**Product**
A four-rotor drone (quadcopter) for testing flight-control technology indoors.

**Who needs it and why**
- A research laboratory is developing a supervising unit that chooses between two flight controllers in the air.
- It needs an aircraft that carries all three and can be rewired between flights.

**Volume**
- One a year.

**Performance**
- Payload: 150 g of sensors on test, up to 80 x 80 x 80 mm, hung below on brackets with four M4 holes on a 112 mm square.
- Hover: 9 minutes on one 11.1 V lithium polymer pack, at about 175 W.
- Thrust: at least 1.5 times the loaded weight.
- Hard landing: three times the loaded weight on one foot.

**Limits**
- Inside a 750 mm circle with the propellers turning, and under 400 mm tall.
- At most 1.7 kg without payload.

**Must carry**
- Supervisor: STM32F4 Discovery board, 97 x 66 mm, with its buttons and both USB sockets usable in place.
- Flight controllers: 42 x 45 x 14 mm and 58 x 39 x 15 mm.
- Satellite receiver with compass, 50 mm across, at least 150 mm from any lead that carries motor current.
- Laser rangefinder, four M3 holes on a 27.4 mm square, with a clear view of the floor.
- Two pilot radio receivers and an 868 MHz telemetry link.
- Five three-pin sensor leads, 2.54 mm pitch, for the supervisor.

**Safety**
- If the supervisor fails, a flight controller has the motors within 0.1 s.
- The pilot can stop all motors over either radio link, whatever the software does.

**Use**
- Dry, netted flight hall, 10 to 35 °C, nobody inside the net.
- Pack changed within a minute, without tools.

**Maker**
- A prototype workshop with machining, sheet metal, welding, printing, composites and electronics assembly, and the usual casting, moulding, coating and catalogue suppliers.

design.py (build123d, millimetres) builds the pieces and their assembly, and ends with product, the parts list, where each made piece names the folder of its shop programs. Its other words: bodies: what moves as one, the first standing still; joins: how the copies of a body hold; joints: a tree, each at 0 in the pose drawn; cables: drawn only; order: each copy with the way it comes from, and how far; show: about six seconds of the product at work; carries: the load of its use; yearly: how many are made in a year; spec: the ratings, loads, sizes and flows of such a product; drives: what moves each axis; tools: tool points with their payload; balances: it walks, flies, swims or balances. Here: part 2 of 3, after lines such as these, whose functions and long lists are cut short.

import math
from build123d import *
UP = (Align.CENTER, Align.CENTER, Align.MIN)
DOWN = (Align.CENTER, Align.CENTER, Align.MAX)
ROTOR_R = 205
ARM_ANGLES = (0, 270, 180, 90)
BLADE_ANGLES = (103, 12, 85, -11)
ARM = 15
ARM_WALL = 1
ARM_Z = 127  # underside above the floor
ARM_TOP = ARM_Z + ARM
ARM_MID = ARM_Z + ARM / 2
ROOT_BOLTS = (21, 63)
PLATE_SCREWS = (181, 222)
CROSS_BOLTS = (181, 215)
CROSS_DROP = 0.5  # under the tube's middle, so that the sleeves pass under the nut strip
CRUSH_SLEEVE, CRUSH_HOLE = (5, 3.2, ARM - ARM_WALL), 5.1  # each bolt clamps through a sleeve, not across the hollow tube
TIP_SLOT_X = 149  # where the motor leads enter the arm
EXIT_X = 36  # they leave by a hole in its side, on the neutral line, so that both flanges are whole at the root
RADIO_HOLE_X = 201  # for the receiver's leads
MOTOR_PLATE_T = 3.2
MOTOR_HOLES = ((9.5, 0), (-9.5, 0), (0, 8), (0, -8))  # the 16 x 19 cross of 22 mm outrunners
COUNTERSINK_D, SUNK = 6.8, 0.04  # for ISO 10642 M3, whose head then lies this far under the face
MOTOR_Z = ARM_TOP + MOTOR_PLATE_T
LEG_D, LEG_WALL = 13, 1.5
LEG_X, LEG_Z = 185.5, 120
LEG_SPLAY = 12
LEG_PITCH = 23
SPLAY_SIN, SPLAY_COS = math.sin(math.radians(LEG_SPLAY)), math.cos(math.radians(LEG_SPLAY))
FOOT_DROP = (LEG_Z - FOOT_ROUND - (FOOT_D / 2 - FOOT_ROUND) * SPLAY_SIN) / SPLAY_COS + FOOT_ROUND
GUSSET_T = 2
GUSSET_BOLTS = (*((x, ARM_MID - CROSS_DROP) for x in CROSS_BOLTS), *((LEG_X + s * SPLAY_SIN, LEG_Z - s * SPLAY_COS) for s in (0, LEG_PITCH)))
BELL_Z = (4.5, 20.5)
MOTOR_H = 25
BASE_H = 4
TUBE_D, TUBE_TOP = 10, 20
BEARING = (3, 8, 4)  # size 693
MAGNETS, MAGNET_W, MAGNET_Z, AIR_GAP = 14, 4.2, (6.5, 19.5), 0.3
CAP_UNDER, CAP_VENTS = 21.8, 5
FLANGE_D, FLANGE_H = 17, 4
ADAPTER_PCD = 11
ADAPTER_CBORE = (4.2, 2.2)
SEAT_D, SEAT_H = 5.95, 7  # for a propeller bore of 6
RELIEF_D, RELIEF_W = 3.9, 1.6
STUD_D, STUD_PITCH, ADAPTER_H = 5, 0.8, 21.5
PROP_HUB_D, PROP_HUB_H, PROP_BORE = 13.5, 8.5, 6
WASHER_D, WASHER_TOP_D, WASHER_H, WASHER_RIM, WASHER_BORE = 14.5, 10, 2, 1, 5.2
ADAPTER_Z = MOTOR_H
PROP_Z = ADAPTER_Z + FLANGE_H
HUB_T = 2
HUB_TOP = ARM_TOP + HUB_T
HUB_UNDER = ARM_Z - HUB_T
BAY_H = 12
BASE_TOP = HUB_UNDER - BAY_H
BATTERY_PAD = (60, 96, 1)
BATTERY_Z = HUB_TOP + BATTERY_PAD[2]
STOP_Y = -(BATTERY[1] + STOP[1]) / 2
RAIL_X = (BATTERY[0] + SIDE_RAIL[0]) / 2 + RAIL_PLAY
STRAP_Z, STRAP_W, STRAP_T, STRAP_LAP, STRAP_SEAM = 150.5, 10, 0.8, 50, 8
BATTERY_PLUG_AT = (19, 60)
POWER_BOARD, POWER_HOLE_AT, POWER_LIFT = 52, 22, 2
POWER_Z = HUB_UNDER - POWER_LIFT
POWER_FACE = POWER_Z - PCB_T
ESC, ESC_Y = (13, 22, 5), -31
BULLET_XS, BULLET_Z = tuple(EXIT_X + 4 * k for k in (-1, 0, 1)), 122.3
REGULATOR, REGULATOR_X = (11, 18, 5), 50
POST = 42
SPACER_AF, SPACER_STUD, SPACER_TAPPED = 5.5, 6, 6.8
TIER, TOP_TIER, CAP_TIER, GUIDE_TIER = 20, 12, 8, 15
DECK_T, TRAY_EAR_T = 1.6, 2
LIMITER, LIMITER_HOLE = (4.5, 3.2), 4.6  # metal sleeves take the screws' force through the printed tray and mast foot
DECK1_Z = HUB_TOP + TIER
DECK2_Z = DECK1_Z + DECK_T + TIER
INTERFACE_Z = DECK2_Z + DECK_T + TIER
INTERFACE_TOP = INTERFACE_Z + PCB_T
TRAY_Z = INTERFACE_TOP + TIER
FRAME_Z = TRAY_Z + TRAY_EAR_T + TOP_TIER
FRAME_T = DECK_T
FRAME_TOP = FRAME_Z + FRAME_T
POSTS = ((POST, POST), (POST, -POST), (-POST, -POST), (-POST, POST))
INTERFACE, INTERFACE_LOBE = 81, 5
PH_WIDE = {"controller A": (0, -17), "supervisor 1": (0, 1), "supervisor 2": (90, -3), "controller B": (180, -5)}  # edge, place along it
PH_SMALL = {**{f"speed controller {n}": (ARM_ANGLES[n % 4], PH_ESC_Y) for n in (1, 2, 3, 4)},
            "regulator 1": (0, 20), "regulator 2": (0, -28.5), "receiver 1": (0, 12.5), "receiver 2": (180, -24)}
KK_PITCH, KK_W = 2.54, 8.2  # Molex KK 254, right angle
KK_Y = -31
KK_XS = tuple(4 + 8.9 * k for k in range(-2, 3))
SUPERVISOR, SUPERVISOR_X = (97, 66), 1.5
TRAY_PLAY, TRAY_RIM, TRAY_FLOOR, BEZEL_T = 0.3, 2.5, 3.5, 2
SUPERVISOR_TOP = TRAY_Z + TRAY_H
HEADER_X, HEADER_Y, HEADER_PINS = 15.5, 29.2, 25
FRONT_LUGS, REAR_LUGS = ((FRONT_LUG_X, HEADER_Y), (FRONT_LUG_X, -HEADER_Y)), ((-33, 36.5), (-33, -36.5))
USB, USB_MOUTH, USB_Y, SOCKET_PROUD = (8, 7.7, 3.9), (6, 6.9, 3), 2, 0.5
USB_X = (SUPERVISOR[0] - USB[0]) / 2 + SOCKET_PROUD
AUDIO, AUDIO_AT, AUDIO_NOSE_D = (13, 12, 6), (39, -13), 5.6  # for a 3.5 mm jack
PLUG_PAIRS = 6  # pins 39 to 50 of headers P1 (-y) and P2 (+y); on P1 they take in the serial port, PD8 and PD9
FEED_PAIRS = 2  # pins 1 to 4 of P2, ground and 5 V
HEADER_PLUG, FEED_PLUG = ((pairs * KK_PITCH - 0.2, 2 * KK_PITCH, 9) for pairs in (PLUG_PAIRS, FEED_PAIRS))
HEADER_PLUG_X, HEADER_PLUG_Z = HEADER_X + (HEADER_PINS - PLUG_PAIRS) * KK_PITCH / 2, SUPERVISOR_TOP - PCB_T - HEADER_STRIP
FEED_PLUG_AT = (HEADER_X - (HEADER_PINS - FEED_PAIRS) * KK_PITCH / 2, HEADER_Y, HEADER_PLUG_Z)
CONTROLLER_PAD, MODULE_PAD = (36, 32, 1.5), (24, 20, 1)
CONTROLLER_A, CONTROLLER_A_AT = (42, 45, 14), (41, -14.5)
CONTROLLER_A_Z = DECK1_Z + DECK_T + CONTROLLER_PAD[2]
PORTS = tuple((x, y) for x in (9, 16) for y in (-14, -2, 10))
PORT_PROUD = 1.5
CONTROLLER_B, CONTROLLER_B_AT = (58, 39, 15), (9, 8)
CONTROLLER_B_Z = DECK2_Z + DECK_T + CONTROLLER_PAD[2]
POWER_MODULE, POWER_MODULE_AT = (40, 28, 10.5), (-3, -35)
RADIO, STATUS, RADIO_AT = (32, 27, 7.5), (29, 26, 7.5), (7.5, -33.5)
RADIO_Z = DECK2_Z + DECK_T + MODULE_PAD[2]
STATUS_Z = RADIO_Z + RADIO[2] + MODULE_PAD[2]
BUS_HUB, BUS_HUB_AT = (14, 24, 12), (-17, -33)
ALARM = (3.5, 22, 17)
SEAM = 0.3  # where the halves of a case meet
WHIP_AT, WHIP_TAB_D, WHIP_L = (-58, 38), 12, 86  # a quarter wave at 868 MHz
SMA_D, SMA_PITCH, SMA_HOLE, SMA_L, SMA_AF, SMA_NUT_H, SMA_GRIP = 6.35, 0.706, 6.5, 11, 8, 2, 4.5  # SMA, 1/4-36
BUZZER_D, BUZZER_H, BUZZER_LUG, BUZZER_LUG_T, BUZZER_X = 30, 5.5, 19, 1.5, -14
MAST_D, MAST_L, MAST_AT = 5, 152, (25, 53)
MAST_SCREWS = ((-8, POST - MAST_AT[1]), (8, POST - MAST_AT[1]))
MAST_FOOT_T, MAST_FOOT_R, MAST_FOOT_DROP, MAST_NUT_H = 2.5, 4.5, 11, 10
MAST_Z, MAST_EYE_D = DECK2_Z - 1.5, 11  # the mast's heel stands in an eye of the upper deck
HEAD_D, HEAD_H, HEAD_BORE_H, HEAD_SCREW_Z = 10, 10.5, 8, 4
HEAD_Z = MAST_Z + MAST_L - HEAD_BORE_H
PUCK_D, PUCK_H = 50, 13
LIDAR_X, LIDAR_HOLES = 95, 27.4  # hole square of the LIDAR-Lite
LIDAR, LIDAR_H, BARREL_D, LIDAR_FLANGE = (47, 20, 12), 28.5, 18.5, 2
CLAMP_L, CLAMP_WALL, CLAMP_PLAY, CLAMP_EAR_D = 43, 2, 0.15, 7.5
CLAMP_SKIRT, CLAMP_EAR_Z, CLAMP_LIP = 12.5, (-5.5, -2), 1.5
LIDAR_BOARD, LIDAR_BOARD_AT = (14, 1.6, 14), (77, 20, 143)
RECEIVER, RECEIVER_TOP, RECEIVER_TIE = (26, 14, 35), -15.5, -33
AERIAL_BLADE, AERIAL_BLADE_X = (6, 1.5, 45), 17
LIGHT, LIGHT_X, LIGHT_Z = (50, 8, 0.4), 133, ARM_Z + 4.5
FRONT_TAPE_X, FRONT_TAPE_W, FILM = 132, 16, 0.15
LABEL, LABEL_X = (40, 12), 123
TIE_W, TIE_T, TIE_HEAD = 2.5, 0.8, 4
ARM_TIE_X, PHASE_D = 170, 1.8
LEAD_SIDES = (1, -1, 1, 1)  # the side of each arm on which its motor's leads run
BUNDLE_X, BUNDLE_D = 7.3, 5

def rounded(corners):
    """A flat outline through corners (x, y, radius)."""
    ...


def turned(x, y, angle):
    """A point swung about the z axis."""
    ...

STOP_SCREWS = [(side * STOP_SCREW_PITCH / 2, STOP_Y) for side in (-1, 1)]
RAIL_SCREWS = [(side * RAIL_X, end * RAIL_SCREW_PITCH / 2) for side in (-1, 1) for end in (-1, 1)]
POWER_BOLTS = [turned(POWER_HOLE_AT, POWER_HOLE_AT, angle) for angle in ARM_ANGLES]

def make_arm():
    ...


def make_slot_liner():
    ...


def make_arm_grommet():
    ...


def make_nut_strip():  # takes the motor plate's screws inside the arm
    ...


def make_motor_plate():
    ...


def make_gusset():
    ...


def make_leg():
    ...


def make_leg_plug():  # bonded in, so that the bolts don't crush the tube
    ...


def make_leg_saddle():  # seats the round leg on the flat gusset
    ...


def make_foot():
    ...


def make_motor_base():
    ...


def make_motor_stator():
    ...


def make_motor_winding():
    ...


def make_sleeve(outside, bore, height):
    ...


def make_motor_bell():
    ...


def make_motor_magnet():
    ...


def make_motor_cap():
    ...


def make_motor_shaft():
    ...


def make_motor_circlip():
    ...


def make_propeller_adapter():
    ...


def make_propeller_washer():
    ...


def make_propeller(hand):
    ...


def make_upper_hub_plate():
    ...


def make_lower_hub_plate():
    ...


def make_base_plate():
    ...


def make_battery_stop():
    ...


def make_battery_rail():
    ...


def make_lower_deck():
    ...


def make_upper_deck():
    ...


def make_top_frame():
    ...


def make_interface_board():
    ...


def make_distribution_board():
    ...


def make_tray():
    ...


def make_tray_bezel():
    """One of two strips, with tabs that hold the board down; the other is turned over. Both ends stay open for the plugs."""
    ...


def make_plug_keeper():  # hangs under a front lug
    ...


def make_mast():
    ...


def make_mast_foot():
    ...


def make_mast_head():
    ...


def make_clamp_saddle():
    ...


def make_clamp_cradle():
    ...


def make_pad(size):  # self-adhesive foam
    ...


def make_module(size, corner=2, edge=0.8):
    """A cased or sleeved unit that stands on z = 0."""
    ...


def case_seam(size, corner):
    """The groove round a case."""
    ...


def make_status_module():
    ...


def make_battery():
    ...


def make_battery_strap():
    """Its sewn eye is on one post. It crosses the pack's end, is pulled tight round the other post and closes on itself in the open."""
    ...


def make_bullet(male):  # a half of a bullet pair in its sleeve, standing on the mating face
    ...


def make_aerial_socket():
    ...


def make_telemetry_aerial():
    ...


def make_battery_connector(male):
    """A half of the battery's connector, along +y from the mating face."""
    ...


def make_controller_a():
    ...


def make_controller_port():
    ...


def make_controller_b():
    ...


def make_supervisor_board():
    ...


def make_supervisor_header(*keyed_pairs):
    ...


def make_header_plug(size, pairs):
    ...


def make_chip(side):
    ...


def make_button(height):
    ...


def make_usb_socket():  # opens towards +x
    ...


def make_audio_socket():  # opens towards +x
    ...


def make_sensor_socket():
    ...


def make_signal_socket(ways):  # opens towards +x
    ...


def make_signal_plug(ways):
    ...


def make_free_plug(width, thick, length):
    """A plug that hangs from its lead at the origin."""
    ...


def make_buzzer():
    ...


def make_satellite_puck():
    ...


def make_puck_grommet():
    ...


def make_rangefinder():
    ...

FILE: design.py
def make_rangefinder_board():  # hangs in the rangefinder's lead
    with BuildPart() as board:
        Box(*LIDAR_BOARD, align=DOWN)
        with Locations((0, LIDAR_BOARD[1] / 2, -LIDAR_BOARD[2] / 2)):  # capacitor
            Cylinder(3.2, 7, align=UP, rotation=(-90, 0, 0))
    return board.part


def make_receiver():
    with BuildPart() as receiver:
        Box(*RECEIVER, align=(Align.MIN, Align.CENTER, Align.MAX))
        fillet(receiver.edges().filter_by(Axis.Z), 1.2)
        extrude(Pos(RECEIVER[0] / 2, 0, -9) * case_seam(RECEIVER, 1.2), amount=SEAM, mode=Mode.SUBTRACT)
        with Locations((RECEIVER[0], 0, -RECEIVER[2] / 2 - 1)):  # recess for its label
            Box(2 * SEAM, 7, 28, mode=Mode.SUBTRACT)
        with Locations((AERIAL_BLADE_X, RECEIVER[1] / 2, -3)):
            Box(*AERIAL_BLADE, align=(Align.CENTER, Align.MIN, Align.MAX))
        with Locations((RECEIVER[0] / 2 + 2, 0)):
            Box(18, 9, 5, align=DOWN, mode=Mode.SUBTRACT)
            with GridLocations(KK_PITCH, KK_PITCH, 7, 3):  # servo pins
                Box(0.9, 0.9, 5, align=DOWN)
    return receiver.part


def make_light_strip():
    with BuildPart() as strip:
        Box(*LIGHT, align=UP)
        with GridLocations(LIGHT[0] / 3, 0, 3, 1):
            Box(3.5, 2.8, 1.8, align=UP)
            with Locations((6, 1.5)):
                Box(3.2, 1.6, 0.9, align=UP)
    return strip.part


def make_front_tape():  # tells the pilot which arm is the front
    with BuildPart() as tape:
        Box(FRONT_TAPE_W, ARM + 2 * FILM, ARM + 2 * FILM)
        Box(FRONT_TAPE_W, ARM, ARM, mode=Mode.SUBTRACT)
    return tape.part


def make_label():
    with BuildPart() as label:
        Box(*LABEL, FILM, align=UP)
    return label.part


def make_aerial_tag():
    with BuildPart() as tag:
        Box(7, 1, 11, align=DOWN)
    return tag.part


def make_tie(inside, head, tail, swing=0):
    """A cable tie drawn round the outline inside; its tail leaves the head along +x, turned by swing."""
    with BuildPart() as tie:
        with BuildSketch():
            add(inside)
            offset(amount=TIE_T)
        extrude(amount=TIE_W / 2, both=True)
        with Locations(Pos(*head) * Rot(0, 0, swing)):
            Box(TIE_HEAD - 1, TIE_HEAD, TIE_HEAD, align=(Align.MIN, Align.CENTER, Align.CENTER))
            Box(TIE_HEAD + tail, TIE_T, TIE_W - 0.4, align=(Align.MIN, Align.CENTER, Align.CENTER))
        extrude(inside, amount=TIE_HEAD, both=True, mode=Mode.SUBTRACT)
    return tie.part


def make_arm_tie(tail):  # round the arm and the motor's leads
    half, bulge = ARM / 2, ARM / 2 + PHASE_D + 0.3
    with BuildSketch() as inside:
        Polygon((-half, -half), (half, -half), (bulge, -half), (bulge, -1), (half, half), (-half, half), align=None)
    return make_tie(inside.sketch, (-half, 5), tail, 170)


def make_receiver_tie():
    far, half = LEG_D / 2 + RECEIVER[0], RECEIVER[1] / 2
    over = half + AERIAL_BLADE[1]
    inside = rounded(((far, -half, 1.2), (far, over, 1.2), (-LEG_D / 2, over, half), (-LEG_D / 2, -half, half - 0.1)))
    return make_tie(inside, (11, -half), 0, -90)


def make_post_tie(tail):  # round a post and the leads beside it
    reach = SPACER_AF / math.sqrt(3)
    inside = rounded(((BUNDLE_X + BUNDLE_D / 2, -reach, 2.5), (BUNDLE_X + BUNDLE_D / 2, reach, 2.5), (-SPACER_AF / 2, reach, 2), (-SPACER_AF / 2, -reach, 2)))
    return make_tie(inside, (0, -reach), tail, -90)


# ---------------------------------------------------------------- standard fasteners

def hexagon(across_flats, height):
    """A hexagon with turned corners, standing on z = 0, flats across x."""
    with BuildPart() as bar:
        Cylinder(0.59 * across_flats, height, align=UP)
        chamfer(bar.edges().filter_by(GeomType.CIRCLE), 0.08 * across_flats)
        with BuildSketch():
            RegularPolygon(across_flats / 2, 6, major_radius=False, rotation=30)
        extrude(amount=height, mode=Mode.INTERSECT)
    return bar.part


def make_screw(d, length, head_d, head_h, key, crown=0.3):
    """A cap, button or pan head screw; without a key size it has a cross recess."""
    with BuildPart() as screw:
        Cylinder(head_d / 2, head_h, align=UP)
        fillet(screw.edges().group_by(Axis.Z)[-1], crown)
        Cylinder(d / 2, length, align=DOWN)
        chamfer(screw.edges().group_by(Axis.Z)[0], 0.12 * d)
        with BuildSketch(Plane.XY.offset(head_h)):
            if key:
                RegularPolygon(key / 2, 6, major_radius=False)
            else:
                Rectangle(head_d / 2, d / 4)
                Rectangle(d / 4, head_d / 2)
        extrude(amount=-0.55 * head_h, mode=Mode.SUBTRACT)
    return screw.part


def make_sunk_screw(length):  # ISO 10642 M3
    with BuildPart() as screw:
        with BuildSketch(Plane.XZ):
            Polygon((0, 0), (3.36, 0), (1.5, -1.86), (1.5, 0.3 - length), (1.2, -length), (0, -length), align=None)
        revolve(axis=Axis.Z)
        with BuildSketch():
            RegularPolygon(1, 6, major_radius=False)
        extrude(amount=-1.3, mode=Mode.SUBTRACT)
    return screw.part


def make_nut(d, across_flats, height, with_insert=0):
    with BuildPart() as nut:
        add(hexagon(across_flats, height), rotation=(0, 0, 90))
        if with_insert:
            with Locations((0, 0, height)):
                Cone(0.47 * across_flats, 0.4 * across_flats, with_insert - height, align=UP)
        Hole(d / 2)
    return nut.part


def make_spacer(length, stud=True):
    with BuildPart() as spacer:
        add(hexagon(SPACER_AF, length))
        if stud:
            with Locations((0, 0, length)):
                Cylinder(3 / 2, SPACER_TAPPED, align=DOWN, mode=Mode.SUBTRACT)
            Cylinder(3 / 2, SPACER_STUD, align=DOWN)
            chamfer(spacer.edges().group_by(Axis.Z)[0], 0.3)
        else:
            Hole(3 / 2)
    return spacer.part


# ---------------------------------------------------------------- places

FLIP = Rot(180, 0, 0)
ARMS = [Rot(0, 0, angle) for angle in ARM_ANGLES]
MOTORS = [arm * Pos(ROTOR_R, 0, MOTOR_Z) for arm in ARMS]
ROTORS = [Pos(*turned(ROTOR_R, 0, angle), MOTOR_Z) * Rot(0, 0, blade) for angle, blade in zip(ARM_ANGLES, BLADE_ANGLES)]
LEG = Pos(LEG_X, 0, LEG_Z) * Rot(0, -LEG_SPLAY, 0)
LEGS = [arm * LEG for arm in ARMS]
GUSSET_Y = ARM / 2 + GUSSET_T
BEARING_ZS = (0, TUBE_TOP - BEARING[2])
LIDAR_BOLTS = [(LIDAR_X + x * LIDAR_HOLES / 2, y * LIDAR_HOLES / 2) for x in (-1, 1) for y in (-1, 1)]
LIDAR_Z = ARM_Z - CLAMP_WALL
BULLETS = [arm * Pos(x, 0, BULLET_Z) for arm in ARMS for x in BULLET_XS]
TIER_ZS = (HUB_TOP, DECK1_Z + DECK_T, DECK2_Z + DECK_T, INTERFACE_TOP)
ON_SUPERVISOR = Pos(0, 0, SUPERVISOR_TOP)
ON_CONTROLLER_A = Pos(*CONTROLLER_A_AT, CONTROLLER_A_Z)
MAST_FOOT = Pos(*MAST_AT, FRAME_TOP)
PUCK = Pos(*MAST_AT, HEAD_Z + HEAD_H)
BUZZER_SCREWS = [(BUZZER_X + side * BUZZER_LUG, POST) for side in (-1, 1)]
on_edge = lambda edge, along: Rot(0, 0, edge) * Pos(INTERFACE / 2, along, INTERFACE_TOP)
LIGHTS = [ARMS[1] * Pos(LIGHT_X, ARM / 2, LIGHT_Z) * Rot(-90, 0, 0), ARMS[2] * Pos(LIGHT_X - 25, ARM / 2, LIGHT_Z) * Rot(-90, 0, 0), ARMS[3] * Pos(LIGHT_X, -ARM / 2, LIGHT_Z) * Rot(90, 0, 0)]
ARM_TIES = [arm * Pos(ARM_TIE_X, 0, ARM_MID) * Rot(0, 0, 90 - 90 * side) * Location(Plane.YZ) for arm, side in zip(ARMS, LEAD_SIDES)]
PLUG_TIE = Pos(POST, -POST, 152) * Rot(0, 0, -60)  # below it no lead with its plug is as long as the way to the nearest blade
POST_TIES = [Pos(POST, POST, 218), Pos(-POST, -POST, 197.5) * Rot(0, 0, 180), PLUG_TIE, Pos(POST, -POST, 224)]
FREE_PLUGS = [Pos(x, y, z) * Rot(0, 0, 45) * Rot(0, lean, 0) for x, y, z, lean in ((57, -64, 130, 5), (55, -57, 140, 0), (63, -58, 130, -40), (62, -51, 143, 0), (55, 54, 197, 0))]
SLEEVE_AT, SLEEVE_L = Pos(28, -58, 152) * Rot(0, 0, 6) * Rot(0, 72, 0), 14
TAG_AT = Pos(238, 6, 55) * Rot(0, -35, 0)
SPARE_PLUG = Pos(-28, -102, 127) * Rot(0, 0, 45)

if __name__ == "__main__":
    arm, nut_strip, motor_plate, gusset = make_arm(), make_nut_strip(), make_motor_plate(), make_gusset()
    leg, leg_plug, leg_saddle, foot = make_leg(), make_leg_plug(), make_leg_saddle(), make_foot()
    arm_grommet, slot_liner, crush_sleeve = make_arm_grommet(), make_slot_liner(), make_sleeve(*CRUSH_SLEEVE)
    motor_base, stator, winding, magnet = make_motor_base(), make_motor_stator(), make_motor_winding(), make_motor_magnet()
    motor_cap, shaft, circlip = make_motor_cap(), make_motor_shaft(), make_motor_circlip()
    bell = make_motor_bell()
    outer_ring, inner_ring = make_sleeve(BEARING[1], 4.6, BEARING[2]), make_sleeve(4.5, BEARING[0], BEARING[2])
    adapter, washer, left_propeller, right_propeller = make_propeller_adapter(), make_propeller_washer(), make_propeller(-1), make_propeller(1)
    m3x25, m3x22, m3x8 = (make_screw(3, length, 5.5, 3, 2.5) for length in (25, 22, 8))
    button_m3x10, button_m3x6 = (make_screw(3, length, 5.7, 1.65, 2, 1.4) for length in (10, 6))
    sunk_m3x25, sunk_m3x6 = make_sunk_screw(25), make_sunk_screw(6)
    m2x5, m2x6, head_screw = make_screw(2, 5, 3.8, 2, 1.5, 0.2), make_screw(2, 6, 4, 1.6, 0, 0.8), make_screw(2.5, 4, 4.5, 2.5, 2)
    mast_screw, stop_screw = make_screw(3, 12, 5.6, 2.4, 0, 1.3), make_screw(2.9, 9.5, 5.5, 2.4, 0, 1.2)
    bezel_screw, keeper_screw = (make_screw(2.2, length, 4.2, 1.8, 0, 0.8) for length in (6.5, 13))
    m2_nut, m3_nut, lock_nut, propeller_nut = make_nut(2, 4, 1.6), make_nut(3, 5.5, 2.4), make_nut(3, 5.5, 2.4, 4), make_nut(5, 8, 4.7, 6.2)
    tower_spacer, top_spacer, cap_spacer = make_spacer(TIER), make_spacer(TOP_TIER), make_spacer(CAP_TIER)
    bay_spacer, mast_nut, board_sleeve = make_spacer(BAY_H, False), make_spacer(MAST_NUT_H, False), make_sleeve(6, 3.2, POWER_LIFT)
    esc, regulator, bullet_plug, bullet_socket = make_module(ESC, 2, 1.5), make_module(REGULATOR, 2, 1.5), make_bullet(True), make_bullet(False)
    battery_rail, bezel, keeper, usb_socket = make_battery_rail(), make_tray_bezel(), make_plug_keeper(), make_usb_socket()
    ear_sleeve, mast_sleeve = make_sleeve(*LIMITER, TRAY_EAR_T), make_sleeve(*LIMITER, MAST_FOOT_T)
    controller_pad, module_pad, port = make_pad(CONTROLLER_PAD), make_pad(MODULE_PAD), make_controller_port()
    header, header_plug, small_chip, jumper = make_supervisor_header(HEADER_PINS), make_header_plug(HEADER_PLUG, PLUG_PAIRS), make_chip(6), make_module((5, 2.5, 9), 0.3, 0.2)
    sensor_socket, wide_socket, wide_plug, small_socket, small_plug = make_sensor_socket(), make_signal_socket(6), make_signal_plug(6), make_signal_socket(2), make_signal_plug(2)
    receiver, light, free_plug = make_receiver(), make_light_strip(), make_free_plug(8, 4.5, 11)
    arm_tie, receiver_tie, post_tie = make_arm_tie(0), make_receiver_tie(), make_post_tie(3)

    assembly = Compound(children=[
        Pos(0, 0, HUB_UNDER) * make_lower_hub_plate(),  # Lower hub plate-1
        Pos(0, 0, ARM_TOP) * make_upper_hub_plate(),  # Upper hub plate-1
        Pos(0, 0, BASE_TOP - HUB_T) * make_base_plate(),  # Base plate-1
        *[at * Pos(0, 0, ARM_MID) * arm for at in ARMS],  # Arm
        *[at * Pos(x, 0, ARM_Z + ARM_WALL) * crush_sleeve for at in ARMS for x in ROOT_BOLTS],  # Root sleeve
        *[at * Pos(x, ARM / 2, ARM_MID - CROSS_DROP) * Rot(90, 0, 0) * crush_sleeve for at in ARMS for x in CROSS_BOLTS],  # Cross sleeve
        *[at * Pos(TIP_SLOT_X, 0, ARM_Z) * slot_liner for at in ARMS],  # Slot liner
        *[at * Pos(EXIT_X, ARM / 2, ARM_MID) * Rot(90, 0, 0) * arm_grommet for at in ARMS],  # Exit grommet
        *[at * Pos(ROOT_BOLTS[0], 0, HUB_TOP - SUNK) * sunk_m3x25 for at in ARMS],  # Inner root bolt
        *[at * Pos(ROOT_BOLTS[0], 0, HUB_UNDER) * FLIP * lock_nut for at in ARMS],  # Root nut
        *[at * Pos(ROOT_BOLTS[1], 0, HUB_TOP) * m3x25 for at in ARMS[:3]],  # Outer root bolt
        ARMS[3] * Pos(ROOT_BOLTS[1], 0, HUB_TOP - SUNK) * sunk_m3x25,  # Sunk outer root bolt-1
        *[at * Pos(ROOT_BOLTS[1], 0, BASE_TOP) * bay_spacer for at in ARMS],  # Bay spacer
        *[at * Pos(ROOT_BOLTS[1], 0, BASE_TOP - HUB_T) * FLIP * button_m3x6 for at in ARMS],  # Base screw
        *[at * Pos(sum(PLATE_SCREWS) / 2, 0, ARM_TOP - ARM_WALL) * nut_strip for at in ARMS],  # Nut strip
        *[at * Pos(RADIO_HOLE_X, 0, ARM_Z) * arm_grommet for at in ARMS[1::2]],  # Arm grommet
        *[at * Pos(ROTOR_R, 0, ARM_TOP) * motor_plate for at in ARMS],  # Motor plate
        *[at * Pos(x, 0, MOTOR_Z) * m3x8 for at in ARMS for x in PLATE_SCREWS],  # Plate screw
        *[at * Pos(0, y, 0) * Rot(90, 0, 0) * gusset for at in ARMS for y in (GUSSET_Y, -ARM / 2)],  # Gusset
        *[at * Pos(x, GUSSET_Y, z) * Rot(-90, 0, 0) * m3x25 for at in ARMS for x, z in GUSSET_BOLTS],  # Cross bolt
        *[at * Pos(x, -GUSSET_Y, z) * Rot(90, 0, 0) * lock_nut for at in ARMS for x, z in GUSSET_BOLTS],  # Cross nut
        *[at * leg for at in LEGS],  # Leg
        *[at * leg_plug for at in LEGS],  # Leg plug
        *[at * Pos(0, side * ARM / 2, -LEG_PITCH / 2) * Rot(side * 90, 0, 0) * leg_saddle for at in LEGS for side in (1, -1)],  # Leg saddle
        *[at * Pos(0, 0, -FOOT_DROP) * foot for at in LEGS],  # Foot
        *[at * motor_base for at in MOTORS],  # Motor base
        *[at * stator for at in MOTORS],  # Motor stator
        *[at * winding for at in MOTORS],  # Motor winding
        *[at * Pos(0, 0, z) * outer_ring for at in MOTORS for z in BEARING_ZS],  # Motor bearing outer ring
        *[at * Pos(x, y, SUNK - MOTOR_PLATE_T) * FLIP * sunk_m3x6 for at in MOTORS for x, y in MOTOR_HOLES],  # Motor screw
        *[at * Pos(0, 0, z) * inner_ring for at in ROTORS for z in BEARING_ZS],  # Motor bearing inner ring
        *[at * shaft for at in ROTORS],  # Motor shaft
        *[at * circlip for at in ROTORS],  # Motor circlip
        *[at * motor_cap for at in ROTORS],  # Motor cap
        *[at * Pos(0, 0, BELL_Z[0]) * bell for at in ROTORS],  # Motor bell
        *[at * Rot(0, 0, k * 360 / MAGNETS) * magnet for at in ROTORS for k in range(MAGNETS)],  # Motor magnet
        *[at * Pos(0, 0, ADAPTER_Z) * adapter for at in ROTORS],  # Propeller adapter
        *[at * Rot(0, 0, 45 + angle) * Pos(ADAPTER_PCD / 2, 0, PROP_Z - ADAPTER_CBORE[1]) * m2x5 for at in ROTORS for angle in ARM_ANGLES],  # Adapter screw
        *[at * Pos(0, 0, PROP_Z) * right_propeller for at in ROTORS[0::2]],  # Anticlockwise propeller
        *[at * Pos(0, 0, PROP_Z) * left_propeller for at in ROTORS[1::2]],  # Clockwise propeller
        *[at * Pos(0, 0, PROP_Z + PROP_HUB_H) * washer for at in ROTORS],  # Propeller washer
        *[at * Pos(0, 0, PROP_Z + PROP_HUB_H + WASHER_H) * propeller_nut for at in ROTORS],  # Propeller nut
        Pos(0, 0, POWER_Z) * FLIP * make_distribution_board(),  # Distribution board-1
        *[Pos(x, y, POWER_Z) * board_sleeve for x, y in POWER_BOLTS],  # Board sleeve
        *[Pos(x, y, ARM_Z) * button_m3x10 for x, y in POWER_BOLTS],  # Board screw
        *[Pos(x, y, POWER_FACE) * FLIP * lock_nut for x, y in POWER_BOLTS],  # Board nut
        *[at * Pos(EXIT_X, ESC_Y, HUB_UNDER) * FLIP * esc for at in ARMS],  # Speed controller
        *[at * Rot(-90, 0, 0) * bullet_plug for at in BULLETS],  # Bullet plug
        *[at * Rot(90, 0, 0) * bullet_socket for at in BULLETS],  # Bullet socket
        *[at * Pos(REGULATOR_X, 0, HUB_UNDER) * FLIP * regulator for at in (ARMS[3], ARMS[0])],  # Regulator
        Pos(*WHIP_AT, ARM_Z) * make_aerial_socket(),  # Aerial socket-1
        Pos(*WHIP_AT, HUB_UNDER) * FLIP * make_nut(SMA_D, SMA_AF, SMA_NUT_H),  # Aerial nut-1
        Pos(*WHIP_AT, ARM_Z - SMA_L) * make_telemetry_aerial(),  # Telemetry aerial-1
        Pos(0, 0, HUB_TOP) * make_pad(BATTERY_PAD),  # Battery pad-1
        Pos(0, 0, BATTERY_Z) * make_battery(),  # Battery-1
        Pos(0, STOP_Y, HUB_TOP) * make_battery_stop(),  # Battery stop-1
        *[Pos(x, y, ARM_TOP) * FLIP * stop_screw for x, y in STOP_SCREWS],  # Stop screw
        *[Pos(side * RAIL_X, 0, HUB_TOP) * battery_rail for side in (-1, 1)],  # Battery rail
        *[Pos(x, y, ARM_TOP) * FLIP * bezel_screw for x, y in RAIL_SCREWS],  # Rail screw
        Pos(0, 0, STRAP_Z) * make_battery_strap(),  # Battery strap-1
        Pos(*BATTERY_PLUG_AT, ARM_Z) * Rot(0, 0, 180) * make_battery_connector(True),  # Battery socket-1
        Pos(*BATTERY_PLUG_AT, ARM_Z) * make_battery_connector(False),  # Battery plug-1
        *[Pos(x, y, z) * tower_spacer for z in TIER_ZS for x, y in POSTS],  # Tower spacer
        *[Pos(x, y, ARM_TOP) * FLIP * m3_nut for x, y in POSTS],  # Post nut
        *[Pos(x, y, TRAY_Z + TRAY_EAR_T) * top_spacer for x, y in POSTS],  # Top spacer
        *[Pos(x, y, FRAME_TOP) * cap_spacer for x, y in POSTS],  # Cap spacer
        Pos(POST, POST, FRAME_TOP + CAP_TIER) * make_spacer(GUIDE_TIER),  # Guide spacer-1
        Pos(0, 0, DECK1_Z) * make_lower_deck(),  # Lower deck-1
        Pos(0, 0, DECK2_Z) * make_upper_deck(),  # Upper deck-1
        Pos(0, 0, INTERFACE_Z) * make_interface_board(),  # Interface board-1
        Pos(0, 0, TRAY_Z) * make_tray(),  # Tray-1
        *[Pos(x, y, TRAY_Z) * ear_sleeve for x, y in POSTS],  # Ear sleeve
        *[ON_SUPERVISOR * at * bezel for at in (Pos(), Pos(0, 0, BEZEL_T) * FLIP)],  # Tray bezel
        *[Pos(x, y, SUPERVISOR_TOP + BEZEL_T) * bezel_screw for x, y in REAR_LUGS],  # Bezel screw
        *[Pos(x, y, SUPERVISOR_TOP + BEZEL_T) * keeper_screw for x, y in FRONT_LUGS],  # Keeper screw
        *[Pos(x, y, TRAY_Z) * keeper for x, y in FRONT_LUGS],  # Plug keeper
        Pos(0, 0, FRAME_Z) * make_top_frame(),  # Top frame-1
        Pos(*CONTROLLER_A_AT, DECK1_Z + DECK_T) * controller_pad,  # Controller pad-1
        Pos(*CONTROLLER_B_AT, DECK2_Z + DECK_T) * controller_pad,  # Controller pad-2
        ON_CONTROLLER_A * make_controller_a(),  # Flight controller A-1
        *[ON_CONTROLLER_A * Pos(x, y, CONTROLLER_A[2] + PORT_PROUD) * port for x, y in PORTS],  # Controller port
        Pos(*CONTROLLER_B_AT, CONTROLLER_B_Z) * make_controller_b(),  # Flight controller B-1
        Pos(*POWER_MODULE_AT, DECK2_Z) * FLIP * module_pad,  # Module pad-1
        *[Pos(*RADIO_AT, z - MODULE_PAD[2]) * module_pad for z in (RADIO_Z, STATUS_Z)],  # Module pad
        Pos(*POWER_MODULE_AT, DECK2_Z - MODULE_PAD[2]) * FLIP * make_module(POWER_MODULE),  # Power module-1
        Pos(*RADIO_AT, RADIO_Z) * make_module(RADIO),  # Telemetry radio-1
        Pos(*RADIO_AT, STATUS_Z) * make_status_module(),  # Status module-1
        Pos(*BUS_HUB_AT, DECK2_Z + DECK_T) * make_module(BUS_HUB),  # Bus hub-1
        Pos(-POST - (SPACER_AF + ALARM[0]) / 2, -POST + 4, DECK1_Z + 3) * make_module(ALARM, 0.5, 0.4),  # Voltage alarm-1
        *[Pos(x, KK_Y, INTERFACE_TOP) * sensor_socket for x in KK_XS],  # Sensor socket
        *[on_edge(*at) * wide_socket for at in PH_WIDE.values()],  # Six-way socket
        *[on_edge(*at) * wide_plug for at in PH_WIDE.values()],  # Six-way plug

        *[on_edge(*at) * small_socket for at in PH_SMALL.values()],  # Two-way socket
        *[on_edge(*at) * small_plug for at in PH_SMALL.values()],  # Two-way plug
        ON_SUPERVISOR * Pos(SUPERVISOR_X, 0) * make_supervisor_board(),  # Supervisor board-1
        ON_SUPERVISOR * Pos(HEADER_X, -HEADER_Y) * header,  # Supervisor header-1
        ON_SUPERVISOR * Pos(HEADER_X, HEADER_Y) * make_supervisor_header(FEED_PAIRS, HEADER_PINS),  # Supervisor feed header-1
        *[Pos(HEADER_PLUG_X, side * HEADER_Y, HEADER_PLUG_Z) * header_plug for side in (1, -1)],  # Header plug
        Pos(*FEED_PLUG_AT) * make_header_plug(FEED_PLUG, FEED_PAIRS),  # Feed plug-1
        ON_SUPERVISOR * Pos(2, 0) * make_chip(14),  # Supervisor processor-1
        *[ON_SUPERVISOR * Pos(x, y) * small_chip for x, y in ((-28, -2), (39, 13))],  # Supervisor chip
        *[ON_SUPERVISOR * Pos(x, y) * jumper for x, y in ((-30, 14), (-24.6, 14), (-4, -17))],  # Supervisor jumper
        ON_SUPERVISOR * Pos(17, 14) * make_button(8),  # Reset button-1
        ON_SUPERVISOR * Pos(20, -14) * make_button(10),  # User button-1
        ON_SUPERVISOR * Pos(*AUDIO_AT) * make_audio_socket(),  # Audio socket-1
        *[ON_SUPERVISOR * Pos(SUPERVISOR_X, 0) * Rot(0, 0, end) * Pos(USB_X, USB_Y) * usb_socket for end in (180, 0)],  # USB socket
        Pos(BUZZER_X, POST, FRAME_TOP) * make_buzzer(),  # Buzzer-1
        *[Pos(x, y, FRAME_TOP + BUZZER_LUG_T) * m2x6 for x, y in BUZZER_SCREWS],  # Buzzer screw
        *[Pos(x, y, FRAME_Z) * FLIP * m2_nut for x, y in BUZZER_SCREWS],  # Buzzer nut
        MAST_FOOT * make_mast_foot(),  # Mast foot-1
        *[MAST_FOOT * Pos(x, y) * mast_sleeve for x, y in MAST_SCREWS],  # Mast sleeve
        *[MAST_FOOT * Pos(x, y, MAST_FOOT_T) * mast_screw for x, y in MAST_SCREWS],  # Mast screw
        *[MAST_FOOT * Pos(x, y, -FRAME_T - MAST_NUT_H) * mast_nut for x, y in MAST_SCREWS],  # Mast nut
        Pos(*MAST_AT, MAST_Z) * make_mast(),  # Mast-1
        Pos(*MAST_AT, HEAD_Z) * make_mast_head(),  # Mast head-1
        Pos(*MAST_AT, HEAD_Z + HEAD_SCREW_Z) * Rot(90, 0, 0) * Pos(0, 0, MAST_D / 2 + 4) * head_screw,  # Head screw-1
        PUCK * make_satellite_puck(),  # Satellite puck-1
        PUCK * Pos(PUCK_D / 2 - 2, 0, 4.5) * Rot(0, 90, 0) * make_puck_grommet(),  # Puck grommet-1
        Pos(LIDAR_X, 0, ARM_TOP) * make_clamp_saddle(),  # Clamp saddle-1
        Pos(LIDAR_X, 0, ARM_Z) * make_clamp_cradle(),  # Clamp cradle-1
        Pos(LIDAR_X, 0, LIDAR_Z) * make_rangefinder(),  # Rangefinder-1
        Pos(*LIDAR_BOARD_AT) * make_rangefinder_board(),  # Rangefinder board-1
        *[Pos(x, y, ARM_TOP + CLAMP_EAR_Z[1]) * m3x22 for x, y in LIDAR_BOLTS],  # Clamp bolt
        *[Pos(x, y, LIDAR_Z - LIDAR_FLANGE) * FLIP * lock_nut for x, y in LIDAR_BOLTS],  # Clamp nut
        *[at * Pos(LEG_D / 2, 0, RECEIVER_TOP) * receiver for at in LEGS[1::2]],  # Radio receiver
        *[at * Pos(0, 0, RECEIVER_TIE) * receiver_tie for at in LEGS[1::2]],  # Receiver tie
        *[ARM_TIES[k] * arm_tie for k in (0, 2, 3)],  # Arm tie
        ARM_TIES[1] * make_arm_tie(10),  # Untrimmed arm tie-1
        *[at * post_tie for at in POST_TIES[:3]],  # Post tie
        POST_TIES[3] * make_post_tie(33),  # Untrimmed post tie-1
        *[at * light for at in LIGHTS],  # Light strip
        Pos(FRONT_TAPE_X, 0, ARM_MID) * make_front_tape(),  # Front tape-1
        ARMS[1] * Pos(LABEL_X, 0, ARM_TOP) * make_label(),  # Owner label-1
        *[at * free_plug for at in FREE_PLUGS],  # Free plug
        SPARE_PLUG * make_free_plug(9, 5, 11),  # Spare plug-1
        SLEEVE_AT * make_sleeve(4.5, 1.6, SLEEVE_L),  # Lead marker-1
        ARMS[1] * TAG_AT * make_aerial_tag(),  # Aerial tag-1
    ])


# ---------------------------------------------------------------- product

def copies(name, count, after=0):
    return [f"{name}-{after + k + 1}" for k in range(count)]


def on_arm(n, name, each=1):
    """The copies of a piece that belong to arm n."""
    return copies(name, each, (n - 1) * each)


def thread(d, pitch, start, end, male=False):
    return {"male": male, "d": d, "pitch": pitch, "from": list(start), "to": list(end)}


def made(folder, material, finish, **more):
    return {"folder": folder, "material": material, "finish": finish, **more}


def bought(name, material, finish, grams, **more):
    return {"bought": name, "material": material, "finish": finish, "grams": grams, **more}


def post_spacer(length):
    threads = [thread(3, 0.5, (0, 0, 0), (0, 0, -SPACER_STUD), True), thread(3, 0.5, (0, 0, length), (0, 0, length - SPACER_TAPPED))]
    return bought(f"male-female hexagon standoff M3 x {length} + 6, 5.5 across flats, black aluminium", "aluminium", ANODISED, round(0.07 * length, 2), threads=threads)


def tapped_spacer(length, material, finish, grams):
    return bought(f"hexagon standoff M3 x {length}, female-female, 5.5 across flats, {material}", material, finish, grams, threads=[thread(3, 0.5, (0, 0, 0), (0, 0, length))])


LAMINATE, BLACK, WHITE, ANODISED = "FR4", "#262628 plastic", "#f0ede4 plastic", "#202022 anodised aluminium"
MOTOR = "brushless outrunner motor 2212, 920 rpm/V, 11.1 V, 12 A peak"
DISCOVERY = "development board STM32F4 Discovery, 5 V 0.3 A"
PILOT_A = "flight controller with gyroscopes, accelerometers, barometer and a voltage input, 5 V 0.5 A"
PUCK_UNIT = "satellite receiver and compass, 5 V 0.1 A"
BATTERY_PLUG_PAIR = "keyed two-pole battery connector pair, 5 mm contacts, 90 A"
CRUSH = bought("round spacer 5 x 3.2 x 14, aluminium", "aluminium", "aluminium", 0.45)
GROMMET_UNIT = bought("open rubber grommet for an 8 mm hole in a 1 mm wall, bore 5", "rubber", "black rubber", 0.2)
HEADER_UNIT = bought(DISCOVERY, "brass", "#c9bf94 paint", 4)
BULLET_PAIR = "gold bullet connector pair 2 mm, 20 A, sleeved"
SMA_JACK = "SMA bulkhead jack with nut, on a 1.13 mm coaxial pigtail"
TIE, LONG_TIE = (bought(f"cable tie 2.5 x {length}, nylon, 80 N", "pa66", "#1c1c1e plastic", 0.3, flexible=True) for length in (100, 160))

PIECES = {
    "Lower hub plate": made("lower_hub_plate", LAMINATE, BLACK),
    "Upper hub plate": made("upper_hub_plate", LAMINATE, BLACK),
    "Base plate": made("base_plate", LAMINATE, BLACK),
    "Arm": made("arm", "aluminium 6063-T6", "#38383c anodised aluminium"),
    "Nut strip": made("nut_strip", "aluminium 7075-T6", "aluminium"),
    "Motor plate": made("motor_plate", LAMINATE, BLACK),
    "Gusset": made("gusset", LAMINATE, "#3c3b3a plastic"),
    "Leg": made("leg", "phenolic laminate", "#444448 plastic"),
    "Leg plug": made("leg_plug", "PETG", BLACK),
    "Leg saddle": made("leg_saddle", "PETG", BLACK),
    "Propeller adapter": made("propeller_adapter", "aluminium 7075-T6", "#2c2c30 anodised aluminium", threads=[thread(STUD_D, STUD_PITCH, (0, 0, ADAPTER_H), (0, 0, FLANGE_H + SEAT_H + RELIEF_W), True)]),
    "Propeller washer": made("propeller_washer", "aluminium 6061-T6", "#2c2c30 anodised aluminium"),
    "Distribution board": made("distribution_board", "FR4", BLACK),
    "Interface board": made("interface_board", "FR4", BLACK),
    "Lower deck": made("lower_deck", LAMINATE, BLACK),
    "Upper deck": made("upper_deck", LAMINATE, BLACK),
    "Top frame": made("top_frame", LAMINATE, "#45433f plastic"),
    "Tray": made("tray", "PETG", "#1f45c4 plastic"),
    "Tray bezel": made("tray_bezel", "PETG", "#1f45c4 plastic"),
    "Plug keeper": made("plug_keeper", "PETG", "#77777a plastic"),
    "Battery stop": made("battery_stop", "PETG", "#b9b9c2 plastic"),
    "Battery rail": made("battery_rail", "PETG", BLACK),
    "Mast": made("mast", "aluminium 7075-T6", ANODISED),
    "Mast foot": made("mast_foot", "PETG", BLACK),
    "Mast head": made("mast_head", "aluminium 6061-T6", "aluminium"),
    "Clamp saddle": made("clamp_saddle", "PETG", BLACK),
    "Clamp cradle": made("clamp_cradle", "PETG", BLACK),
    "Battery pad": made("battery_pad", "foam", "black foam"),
    "Controller pad": made("controller_pad", "foam", "black foam"),
    "Module pad": made("module_pad", "foam", "black foam"),
    "Motor base": bought(MOTOR, "aluminium 7075", "aluminium", 6, threads=[thread(3, 0.5, (x, y, 0), (x, y, BASE_H)) for x, y in MOTOR_HOLES]),
    "Motor stator": bought(MOTOR, "electrical steel", "blackened steel", 12),
    "Motor winding": bought(MOTOR, "copper", "copper", 11),
    "Motor bearing outer ring": bought(MOTOR, "bearing steel", "steel", 0.6),
    "Motor bearing inner ring": bought(MOTOR, "bearing steel", "steel", 0.2),
    "Motor shaft": bought(MOTOR, "hardened steel", "steel", 1.6),
    "Motor circlip": bought(MOTOR, "spring steel", "blackened steel", 0.1),
    "Motor cap": bought(MOTOR, "aluminium 7075", "aluminium", 3.5, threads=[thread(2, 0.4, (*at, MOTOR_H), (*at, CAP_UNDER)) for at in (turned(ADAPTER_PCD / 2, 0, 45 + angle) for angle in ARM_ANGLES)]),
    "Motor bell": bought(MOTOR, "steel", "#3a3a3d paint", 9.5),
    "Motor magnet": bought(MOTOR, "sintered NdFeB", "nickel", 0.7),
    "Anticlockwise propeller": bought("propeller 10 x 4.5, anticlockwise, bore 6", "PA6-GF30", "#46484e plastic", 12),
    "Clockwise propeller": bought("propeller 10 x 4.5, clockwise, bore 6", "PA6-GF30", "#46484e plastic", 12),
    "Foot": bought("rubber ferrule for 13 mm tube", "rubber", "black rubber", 3.5),
    "Arm grommet": GROMMET_UNIT, "Exit grommet": GROMMET_UNIT,
    "Slot liner": bought("rubber edging for a 1 mm wall, 45 long", "rubber", "black rubber", 0.15),
    "Root sleeve": CRUSH, "Cross sleeve": CRUSH,
    "Ear sleeve": bought("round spacer 4.5 x 3.2 x 2, brass", "brass", "nickel", 0.13),
    "Mast sleeve": bought("round spacer 4.5 x 3.2 x 2.5, brass", "brass", "nickel", 0.17),
    "Speed controller": bought("brushless speed controller 20 A, 2 to 4 cells, multirotor firmware without low-voltage cut-off, sleeved", "FR4", BLACK, 8),
    "Bullet plug": bought(BULLET_PAIR, "brass", BLACK, 0.3),
    "Bullet socket": bought(BULLET_PAIR, "brass", BLACK, 0.3),
    "Regulator": bought("step-down regulator 5 V 3 A, sleeved", "FR4", BLACK, 4),
    "Battery": bought("lithium polymer battery 3S 11.1 V 3000 mAh 25C, with balance lead", "lithium polymer", "#e6bd45 plastic", 250),
    "Battery strap": bought("hook-and-loop strap 10 x 200 with a sewn eye", "fabric", "black fabric", 2, flexible=True),
    "Battery socket": bought(BATTERY_PLUG_PAIR, "PA6", "#2b57a6 plastic", 7),
    "Battery plug": bought(BATTERY_PLUG_PAIR, "PA6", "#2b57a6 plastic", 7),
    "Flight controller A": bought(PILOT_A, "ABS", "#2e2e2c plastic", 26),
    "Controller port": bought(PILOT_A, "PA6", "#e3d9bb plastic", 0.2),
    "Flight controller B": bought("flight controller with twin inertial units and barometer, 12 V 3 W", "aluminium", "#303034 paint", 46),
    "Power module": bought("power module for flight controller, with voltage monitor, 3 to 12 cells, 12 V 2 A", "aluminium", "#cfcfda paint", 30),
    "Telemetry radio": bought("telemetry radio 868 MHz, 5 V 0.1 A", "ABS", BLACK, 10),
    "Aerial socket": bought(SMA_JACK, "brass", "brass", 3, threads=[thread(SMA_D, SMA_PITCH, (0, 0, 0), (0, 0, -SMA_L), True)]),
    "Aerial nut": bought(SMA_JACK, "brass", "brass", 0.4, threads=[thread(SMA_D, SMA_PITCH, (0, 0, 0), (0, 0, SMA_NUT_H))]),
    "Telemetry aerial": bought("quarter-wave whip aerial 868 MHz, SMA", "TPE", BLACK, 5, threads=[thread(SMA_D, SMA_PITCH, (0, 0, SMA_GRIP), (0, 0, 0))]),
    "Status module": bought("status light and USB module, 5 V 0.1 A", "ABS", "#9aa1b3 plastic", 12),
    "Bus hub": bought("CAN bus hub, four ports", "ABS", BLACK, 6),
    "Voltage alarm": bought("low-voltage alarm for 2 to 4 cells", "FR4", "#5d7048 plastic", 4),
    "Supervisor board": bought(DISCOVERY, "FR4", "#2f7d4f plastic", 26),
    "Supervisor header": HEADER_UNIT, "Supervisor feed header": HEADER_UNIT,
    "Supervisor processor": bought(DISCOVERY, "epoxy", "#38363a plastic", 0.7),
    "Supervisor chip": bought(DISCOVERY, "epoxy", "#38363a plastic", 0.2),
    "Supervisor jumper": bought(DISCOVERY, "PA6", BLACK, 0.2),
    "Reset button": bought(DISCOVERY, "PA6", BLACK, 0.4),
    "User button": bought(DISCOVERY, "PA6", "#1597e8 plastic", 0.4),
    "Audio socket": bought(DISCOVERY, "PA6", BLACK, 1),
    "USB socket": bought(DISCOVERY, "steel", "nickel", 0.7),
    "Header plug": bought(f"crimp socket housing 2 x {PLUG_PAIRS}, 2.54 mm pitch, with a keying plug", "PA6", BLACK, 1),
    "Feed plug": bought(f"crimp socket housing 2 x {FEED_PAIRS}, 2.54 mm pitch, with three contacts and a keying plug", "PA6", BLACK, 0.4),
    "Sensor socket": bought("Molex KK 254 header, 3 ways, right angle", "PA6", WHITE, 0.5),
    "Six-way socket": bought("JST PH connector pair, 6 ways, side entry", "PA6", WHITE, 0.4),
    "Six-way plug": bought("JST PH connector pair, 6 ways, side entry", "PA6", WHITE, 0.3),
    "Two-way socket": bought("JST PH connector pair, 2 ways, side entry", "PA6", WHITE, 0.2),
    "Two-way plug": bought("JST PH connector pair, 2 ways, side entry", "PA6", WHITE, 0.1),
    "Free plug": bought("Molex KK 254 crimp plug, 3 ways", "PA6", WHITE, 0.5),
    "Spare plug": bought("crimp power plug, 12 V 2 A", "PA6", "#8c8c90 plastic", 1),
    "Buzzer": bought("piezo buzzer 30 mm, 5 V", "ABS", "#333330 plastic", 4),
    "Satellite puck": bought(PUCK_UNIT, "ABS", "#f6f2e2 plastic", 30),
    "Puck grommet": bought(PUCK_UNIT, "rubber", "black rubber", 0.3),
    "Rangefinder": bought("laser rangefinder 40 m, 5 V 0.13 A", "ABS", "#303032 plastic", 20),
    "Rangefinder board": bought("adapter board for the rangefinder, with smoothing capacitor, 5 V", "FR4", "#1f6b58 plastic", 1.2),
    "Radio receiver": bought("radio receiver 2.4 GHz, 7 channels, 5 V 0.05 A", "ABS", "#444346 plastic", 10),
    "Light strip": bought("self-adhesive LED strip 12 V 0.25 W, 50 mm", "polyimide", "#d99a5b plastic", 0.5),
    "Front tape": bought("adhesive marking tape 16 mm", "PVC", "#dd4f58 plastic", 0.2, flexible=True),
    "Owner label": bought("adhesive label 40 x 12", "PET", "#f2e644 plastic", 0.1),
    "Lead marker": bought("cable marker sleeve for a 1.6 mm lead", "PVC", WHITE, 0.3),
    "Aerial tag": bought("adhesive flag for an aerial's tip", "PET", "#dcdad6 plastic", 0.05),
    "Arm tie": TIE, "Receiver tie": LONG_TIE, "Post tie": TIE, "Untrimmed arm tie": TIE, "Untrimmed post tie": TIE,
    "Tower spacer": post_spacer(TIER), "Top spacer": post_spacer(TOP_TIER), "Cap spacer": post_spacer(CAP_TIER), "Guide spacer": post_spacer(GUIDE_TIER),
    "Bay spacer": tapped_spacer(BAY_H, "aluminium", ANODISED, 0.6), "Mast nut": tapped_spacer(MAST_NUT_H, "aluminium", ANODISED, 0.5),
    "Board sleeve": bought("round spacer M3 x 2, bore 3.2, outside 6, nylon", "PA6", WHITE, 0.05),
    # Every metal thread without a nylon-insert nut gets medium threadlocker. M3 is tightened to 0.5 N m; the clamp bolts only until the clamp grips,
    # the board screws and the tapping screws only until they seat.
    **{name: {"bought": size, "finish": "stainless steel"} for name, size in {
        "Inner root bolt": "ISO10642 M3x25", "Outer root bolt": "ISO4762 M3x25", "Sunk outer root bolt": "ISO10642 M3x25", "Root nut": "ISO10511 M3", "Base screw": "ISO7380 M3x6",
        "Plate screw": "ISO4762 M3x8", "Cross bolt": "ISO4762 M3x25", "Cross nut": "ISO10511 M3", "Motor screw": "ISO10642 M3x6",
        "Adapter screw": "ISO4762 M2x5", "Propeller nut": "ISO7040 M5", "Board screw": "ISO7380 M3x10", "Board nut": "ISO10511 M3",
        "Post nut": "ISO4032 M3", "Bezel screw": "TAPPING 2.2x6.5", "Buzzer screw": "ISO7045 M2x6", "Buzzer nut": "ISO4032 M2",
        "Mast screw": "ISO7045 M3x12", "Head screw": "ISO4762 M2.5x4", "Clamp bolt": "ISO4762 M3x22", "Clamp nut": "ISO10511 M3",
        "Keeper screw": "TAPPING 2.2x13", "Rail screw": "TAPPING 2.2x6.5", "Stop screw": "TAPPING 2.9x9.5"}.items()},
}

NUMBERS = (1, 2, 3, 4)
propeller_of = lambda n: f"{'Anticlockwise' if n % 2 else 'Clockwise'} propeller-{(n + 1) // 2}"
motor_fixed = lambda n: [f"Motor base-{n}", f"Motor stator-{n}", f"Motor winding-{n}", *on_arm(n, "Motor bearing outer ring", 2)]
motor_turning = lambda n: [f"Motor bell-{n}", f"Motor cap-{n}", f"Motor shaft-{n}", f"Motor circlip-{n}", *on_arm(n, "Motor bearing inner ring", 2), *on_arm(n, "Motor magnet", MAGNETS)]
ARM_TIE_NAMES = ("Arm tie-1", "Untrimmed arm tie-1", "Arm tie-2", "Arm tie-3")
SUPERVISOR_UNIT = ["Supervisor board-1", "Supervisor header-1", "Supervisor feed header-1", "Supervisor processor-1", *copies("Supervisor chip", 2), *copies("Supervisor jumper", 3),
                   "Reset button-1", "User button-1", "Audio socket-1", *copies("USB socket", 2)]

JOINS = [
    *[[f"Foot-{n}", f"Leg-{n}", "press"] for n in NUMBERS],
    *[[a, b, "glue"] for a, b in (*((f"Leg plug-{n}", f"Leg-{n}") for n in NUMBERS), ("Mast-1", "Mast foot-1"), ("Battery socket-1", "Lower hub plate-1"))],  # epoxy
    *[[sleeve, piece, "glue"] for name, count, piece in (("Ear sleeve", 4, "Tray-1"), ("Mast sleeve", 2, "Mast foot-1")) for sleeve in copies(name, count)],  # epoxy
    *[[name, "Lower hub plate-1", "glue"] for name in copies("Speed controller", 4) + copies("Regulator", 2)],
    *[[a, b, "glue"] for a, b in (
        ("Battery pad-1", "Upper hub plate-1"),
        ("Controller pad-1", "Lower deck-1"), ("Flight controller A-1", "Controller pad-1"), ("Controller pad-2", "Upper deck-1"), ("Flight controller B-1", "Controller pad-2"),
        ("Module pad-1", "Upper deck-1"), ("Power module-1", "Module pad-1"), ("Module pad-2", "Upper deck-1"), ("Telemetry radio-1", "Module pad-2"),
        ("Module pad-3", "Telemetry radio-1"), ("Status module-1", "Module pad-3"), ("Bus hub-1", "Upper deck-1"), ("Voltage alarm-1", "Tower spacer-7"),
        ("Satellite puck-1", "Mast head-1"), ("Front tape-1", "Arm-1"), ("Owner label-1", "Arm-2"))],
    *[[f"Light strip-{n}", f"Arm-{n + 1}", "glue"] for n in (1, 2, 3)],
    *[[name, "Interface board-1", "solder"] for name in copies("Sensor socket", 5) + copies("Six-way socket", 4) + copies("Two-way socket", len(PH_SMALL))],
    *[[name, SUPERVISOR_UNIT[0], "solder"] for name in SUPERVISOR_UNIT[1:]],
    ["Header plug-1", "Supervisor feed header-1", "press"], ["Header plug-2", "Supervisor header-1", "press"], ["Feed plug-1", "Supervisor feed header-1", "press"],
    *[["Battery strap-1", post, "tie"] for post in ("Tower spacer-1", "Tower spacer-4")],
    *[[f"Receiver tie-{n}", held, "tie"] for n in (1, 2) for held in (f"Radio receiver-{n}", f"Leg-{2 * n}")],
    *[[ARM_TIE_NAMES[n - 1], f"Arm-{n}", "tie"] for n in NUMBERS],
    ["Post tie-1", "Tower spacer-13", "tie"], ["Post tie-2", "Tower spacer-11", "tie"], ["Post tie-3", "Tower spacer-2", "tie"], ["Untrimmed post tie-1", "Tower spacer-14", "tie"],
]

ABOVE, BELOW = (0, 0, 1), (0, 0, -1)


def put(names, way=None, travel=30):
    step = {"put": [names] if isinstance(names, str) else names}
    return {**step, "from": list(way), "travel": travel} if way else step


def group(name, *steps):
    return {"group": name, "steps": list(steps)}


def arm_steps(n):
    """Arm n is built aside: its drive first, then the leg."""
    angle = ARM_ANGLES[n - 1]
    outward, left, right = ((*turned(x, y, angle), 0) for x, y in ((1, 0), (0, 1), (0, -1)))
    gussets, saddles = on_arm(n, "Gusset", 2), on_arm(n, "Leg saddle", 2)
    return [
        group(f"drive {n}", put(motor_fixed(n) + motor_turning(n)), put(f"Motor plate-{n}", BELOW), put(on_arm(n, "Motor screw", 4), BELOW),
              put(f"Propeller adapter-{n}", ABOVE), put(on_arm(n, "Adapter screw", 4), ABOVE)),
        group(f"leg {n}", put(f"Leg-{n}"), put(f"Leg plug-{n}", (*turned(-SPLAY_SIN, 0, angle), SPLAY_COS), 40)),
        group(f"arm {n}", put(f"Arm-{n}"), put(f"Nut strip-{n}", outward, 55), *([] if n % 2 else [put(f"Arm grommet-{n // 2}", BELOW, 10)]),
              put(f"Slot liner-{n}", BELOW, 10), put(f"Exit grommet-{n}", left, 10), put(on_arm(n, "Root sleeve", 2), ABOVE), put(on_arm(n, "Cross sleeve", 2), left),
              put(f"@drive {n}", ABOVE), put(on_arm(n, "Plate screw", 2), ABOVE, 60),
              put(gussets[0], left), put(on_arm(n, "Cross bolt", 4), left), put(saddles[0], right), put(f"@leg {n}", right), put(saddles[1], right),
              put(gussets[1], right), put(on_arm(n, "Cross nut", 4), right), put(f"Foot-{n}", (*turned(SPLAY_SIN, 0, angle), -SPLAY_COS)),
              {"put": [ARM_TIE_NAMES[n - 1]], "in_place": "tied"})]


tier = lambda k: put(copies("Tower spacer", 4, 4 * k), ABOVE)
ORDER = [
    *[step for n in NUMBERS for step in arm_steps(n)],
    group("upper hub", put("Upper hub plate-1"), tier(0), put(copies("Post nut", 4), BELOW),
          put(["Battery stop-1", *copies("Battery rail", 2)], ABOVE), put(copies("Stop screw", 2) + copies("Rail screw", 4), BELOW)),
    # the lower hub is wired on the bench; of its soldered leads only those to the light strips follow later, with the base plate still off
    group("lower hub", put("Lower hub plate-1"), put(copies("Board screw", 4), ABOVE), put(copies("Board sleeve", 4), BELOW), put("Distribution board-1", BELOW),
          put(copies("Board nut", 4), BELOW), put(copies("Speed controller", 4) + copies("Regulator", 2), BELOW),
          put(["Battery socket-1", "Battery plug-1"], ABOVE), put("Aerial socket-1", ABOVE), put("Aerial nut-1", BELOW)),
    group("upper deck", put("Upper deck-1"), put("Module pad-1", BELOW), put("Power module-1", BELOW), put(["Controller pad-2", "Module pad-2", "Bus hub-1"], ABOVE),
          put(["Flight controller B-1", "Telemetry radio-1"], ABOVE), put("Module pad-3", ABOVE), put("Status module-1", ABOVE)),
    group("interface", put("Interface board-1"), put(copies("Sensor socket", 5), ABOVE),
          *[put([f"{size} socket-{n}", f"{size} plug-{n}"], ABOVE) for size, count in (("Six-way", 4), ("Two-way", len(PH_SMALL))) for n in range(1, count + 1)]),
    group("supervisor", put("Tray-1"), put(copies("Ear sleeve", 4), ABOVE), put(SUPERVISOR_UNIT, ABOVE), put(copies("Tray bezel", 2), ABOVE), put(copies("Bezel screw", 2), ABOVE),
          put([*copies("Header plug", 2), "Feed plug-1"], BELOW), put(copies("Plug keeper", 2), BELOW), put(copies("Keeper screw", 2), ABOVE)),
    group("top", put("Top frame-1"), put("Buzzer-1", ABOVE), put(copies("Buzzer screw", 2), ABOVE), put(copies("Buzzer nut", 2), BELOW),
          put("Mast foot-1", ABOVE), put(copies("Mast sleeve", 2), ABOVE), put(copies("Mast screw", 2), ABOVE), put(copies("Mast nut", 2), BELOW)),
    put("@lower hub"),
    *[put(f"@arm {n}", ABOVE) for n in NUMBERS],
    put("@upper hub", ABOVE), put(copies("Inner root bolt", 4) + copies("Outer root bolt", 3) + ["Sunk outer root bolt-1"], ABOVE), put(copies("Root nut", 4) + copies("Bay spacer", 4), BELOW),
    put("Battery pad-1", ABOVE),
    *[put([f"Bullet plug-{n}", f"Bullet socket-{n}"], BELOW) for n in range(1, len(BULLETS) + 1)],
    put("Lower deck-1", ABOVE), tier(1), put("Controller pad-1", ABOVE), put(["Flight controller A-1", *copies("Controller port", len(PORTS))], ABOVE), put("Voltage alarm-1", (-1, 0, 0)),
    put("@upper deck", ABOVE), tier(2), put("@interface", ABOVE), tier(3),
    put("@supervisor", ABOVE), put(copies("Top spacer", 4), ABOVE), put("@top", ABOVE), put(copies("Cap spacer", 4), ABOVE), put("Guide spacer-1", ABOVE),
    put("Mast-1", ABOVE, 100), put("Mast head-1", ABOVE), put("Head screw-1", (0, -1, 0)), put(["Satellite puck-1", "Puck grommet-1"], ABOVE),
    put("Clamp saddle-1", ABOVE), put(copies("Clamp bolt", 4), ABOVE), put("Clamp cradle-1", BELOW), put("Rangefinder-1", BELOW), put(copies("Clamp nut", 4), BELOW), put("Rangefinder board-1", (0, 1, 0)),
    *[put(f"Radio receiver-{n}", (*turned(SPLAY_COS, 0, ARM_ANGLES[2 * n - 1]), -SPLAY_SIN), 40) for n in (1, 2)],
    {"put": [*copies("Receiver tie", 2), *copies("Post tie", 3), "Untrimmed post tie-1"], "in_place": "tied"}, {"put": ["Front tape-1"], "in_place": "wound"},
    put(["Light strip-1", "Light strip-3"], (1, 0, 0), 10), put("Light strip-2", (0, -1, 0), 10), put("Owner label-1", ABOVE),
    put("Base plate-1", BELOW), put(copies("Base screw", 4), BELOW), put("Telemetry aerial-1", BELOW, 10),
    *[put(f"Free plug-{n}", (1, -1, 0)) for n in (2, 4, 1, 3)], put("Free plug-5", (1, 1, 0)), put("Spare plug-1", BELOW), put("Lead marker-1", (0, -1, 0)), put("Aerial tag-1", BELOW),
    put("Battery-1", (0, 1, 0), 115), {"put": ["Battery strap-1"], "in_place": "threaded"},  # to change the pack, peel the strap open and slide it out over arm 4
    put([propeller_of(n) for n in NUMBERS], ABOVE), put(copies("Propeller washer", 4), ABOVE), put(copies("Propeller nut", 4), ABOVE),
]

RED, DARK, YELLOW, ORANGE, PINK, GREY = (f"{colour} plastic" for colour in ("#c5302c", "#232323", "#e8c22c", "#e0762c", "#e0507a", "#707070"))
PAIR, SERVO = (RED, DARK), (DARK, RED, ORANGE)


def lead(d, colour, *corners, at=Location()):
    """A lead from the first corner to the last that sweeps round the others as widely as they allow."""
    points = [(at * Pos(Vector(corner))).position for corner in corners]
    runs = [b - a for a, b in zip(points, points[1:])]
    room = [run.length if k in (0, len(runs) - 1) else run.length / 2 for k, run in enumerate(runs)]
    stations = [(points[0], runs[0])]
    for k, corner in enumerate(points[1:-1]):
        reach = min(room[k], room[k + 1])
        stations += [(corner - runs[k].normalized() * reach, runs[k]), (corner + runs[k + 1].normalized() * reach, runs[k + 1])]
    stations.append((points[-1], runs[-1]))
    apart = [here for here, ahead in zip(stations[1:], stations[2:]) if min((here[0] - other).length for other in (ahead[0], points[0])) > 0.5]
    tidy = lambda vector: [round(v, 3) for v in vector]
    return [{"d": d, "finish": colour, "through": [["frame", tidy(point), tidy(way.normalized())] for point, way in (stations[0], *apart, stations[-1])]}]


def loom(d, colours, *corners, across, ends=None, at=Location()):
    """Leads side by side, which start in a row along the axis across; each may go on alone to its own end."""
    points, leads = [Vector(corner) for corner in corners], []
    ways = [(b - a).normalized() for a, b in zip(points, points[1:])]
    for k, colour in enumerate(colours):
        aside = across.direction * (k - (len(colours) - 1) / 2) * (d + 0.1)
        route = [points[0] + aside]
        for corner, before, after in zip(points[1:], ways, ways[1:] + ways[-1:]):
            aside -= before * aside.dot(before + after) / before.dot(before + after)  # as at a mitre
            route.append(corner + aside)
        leads += lead(d, colour, *route, *(ends[k] if ends else ()), at=at)
    return leads
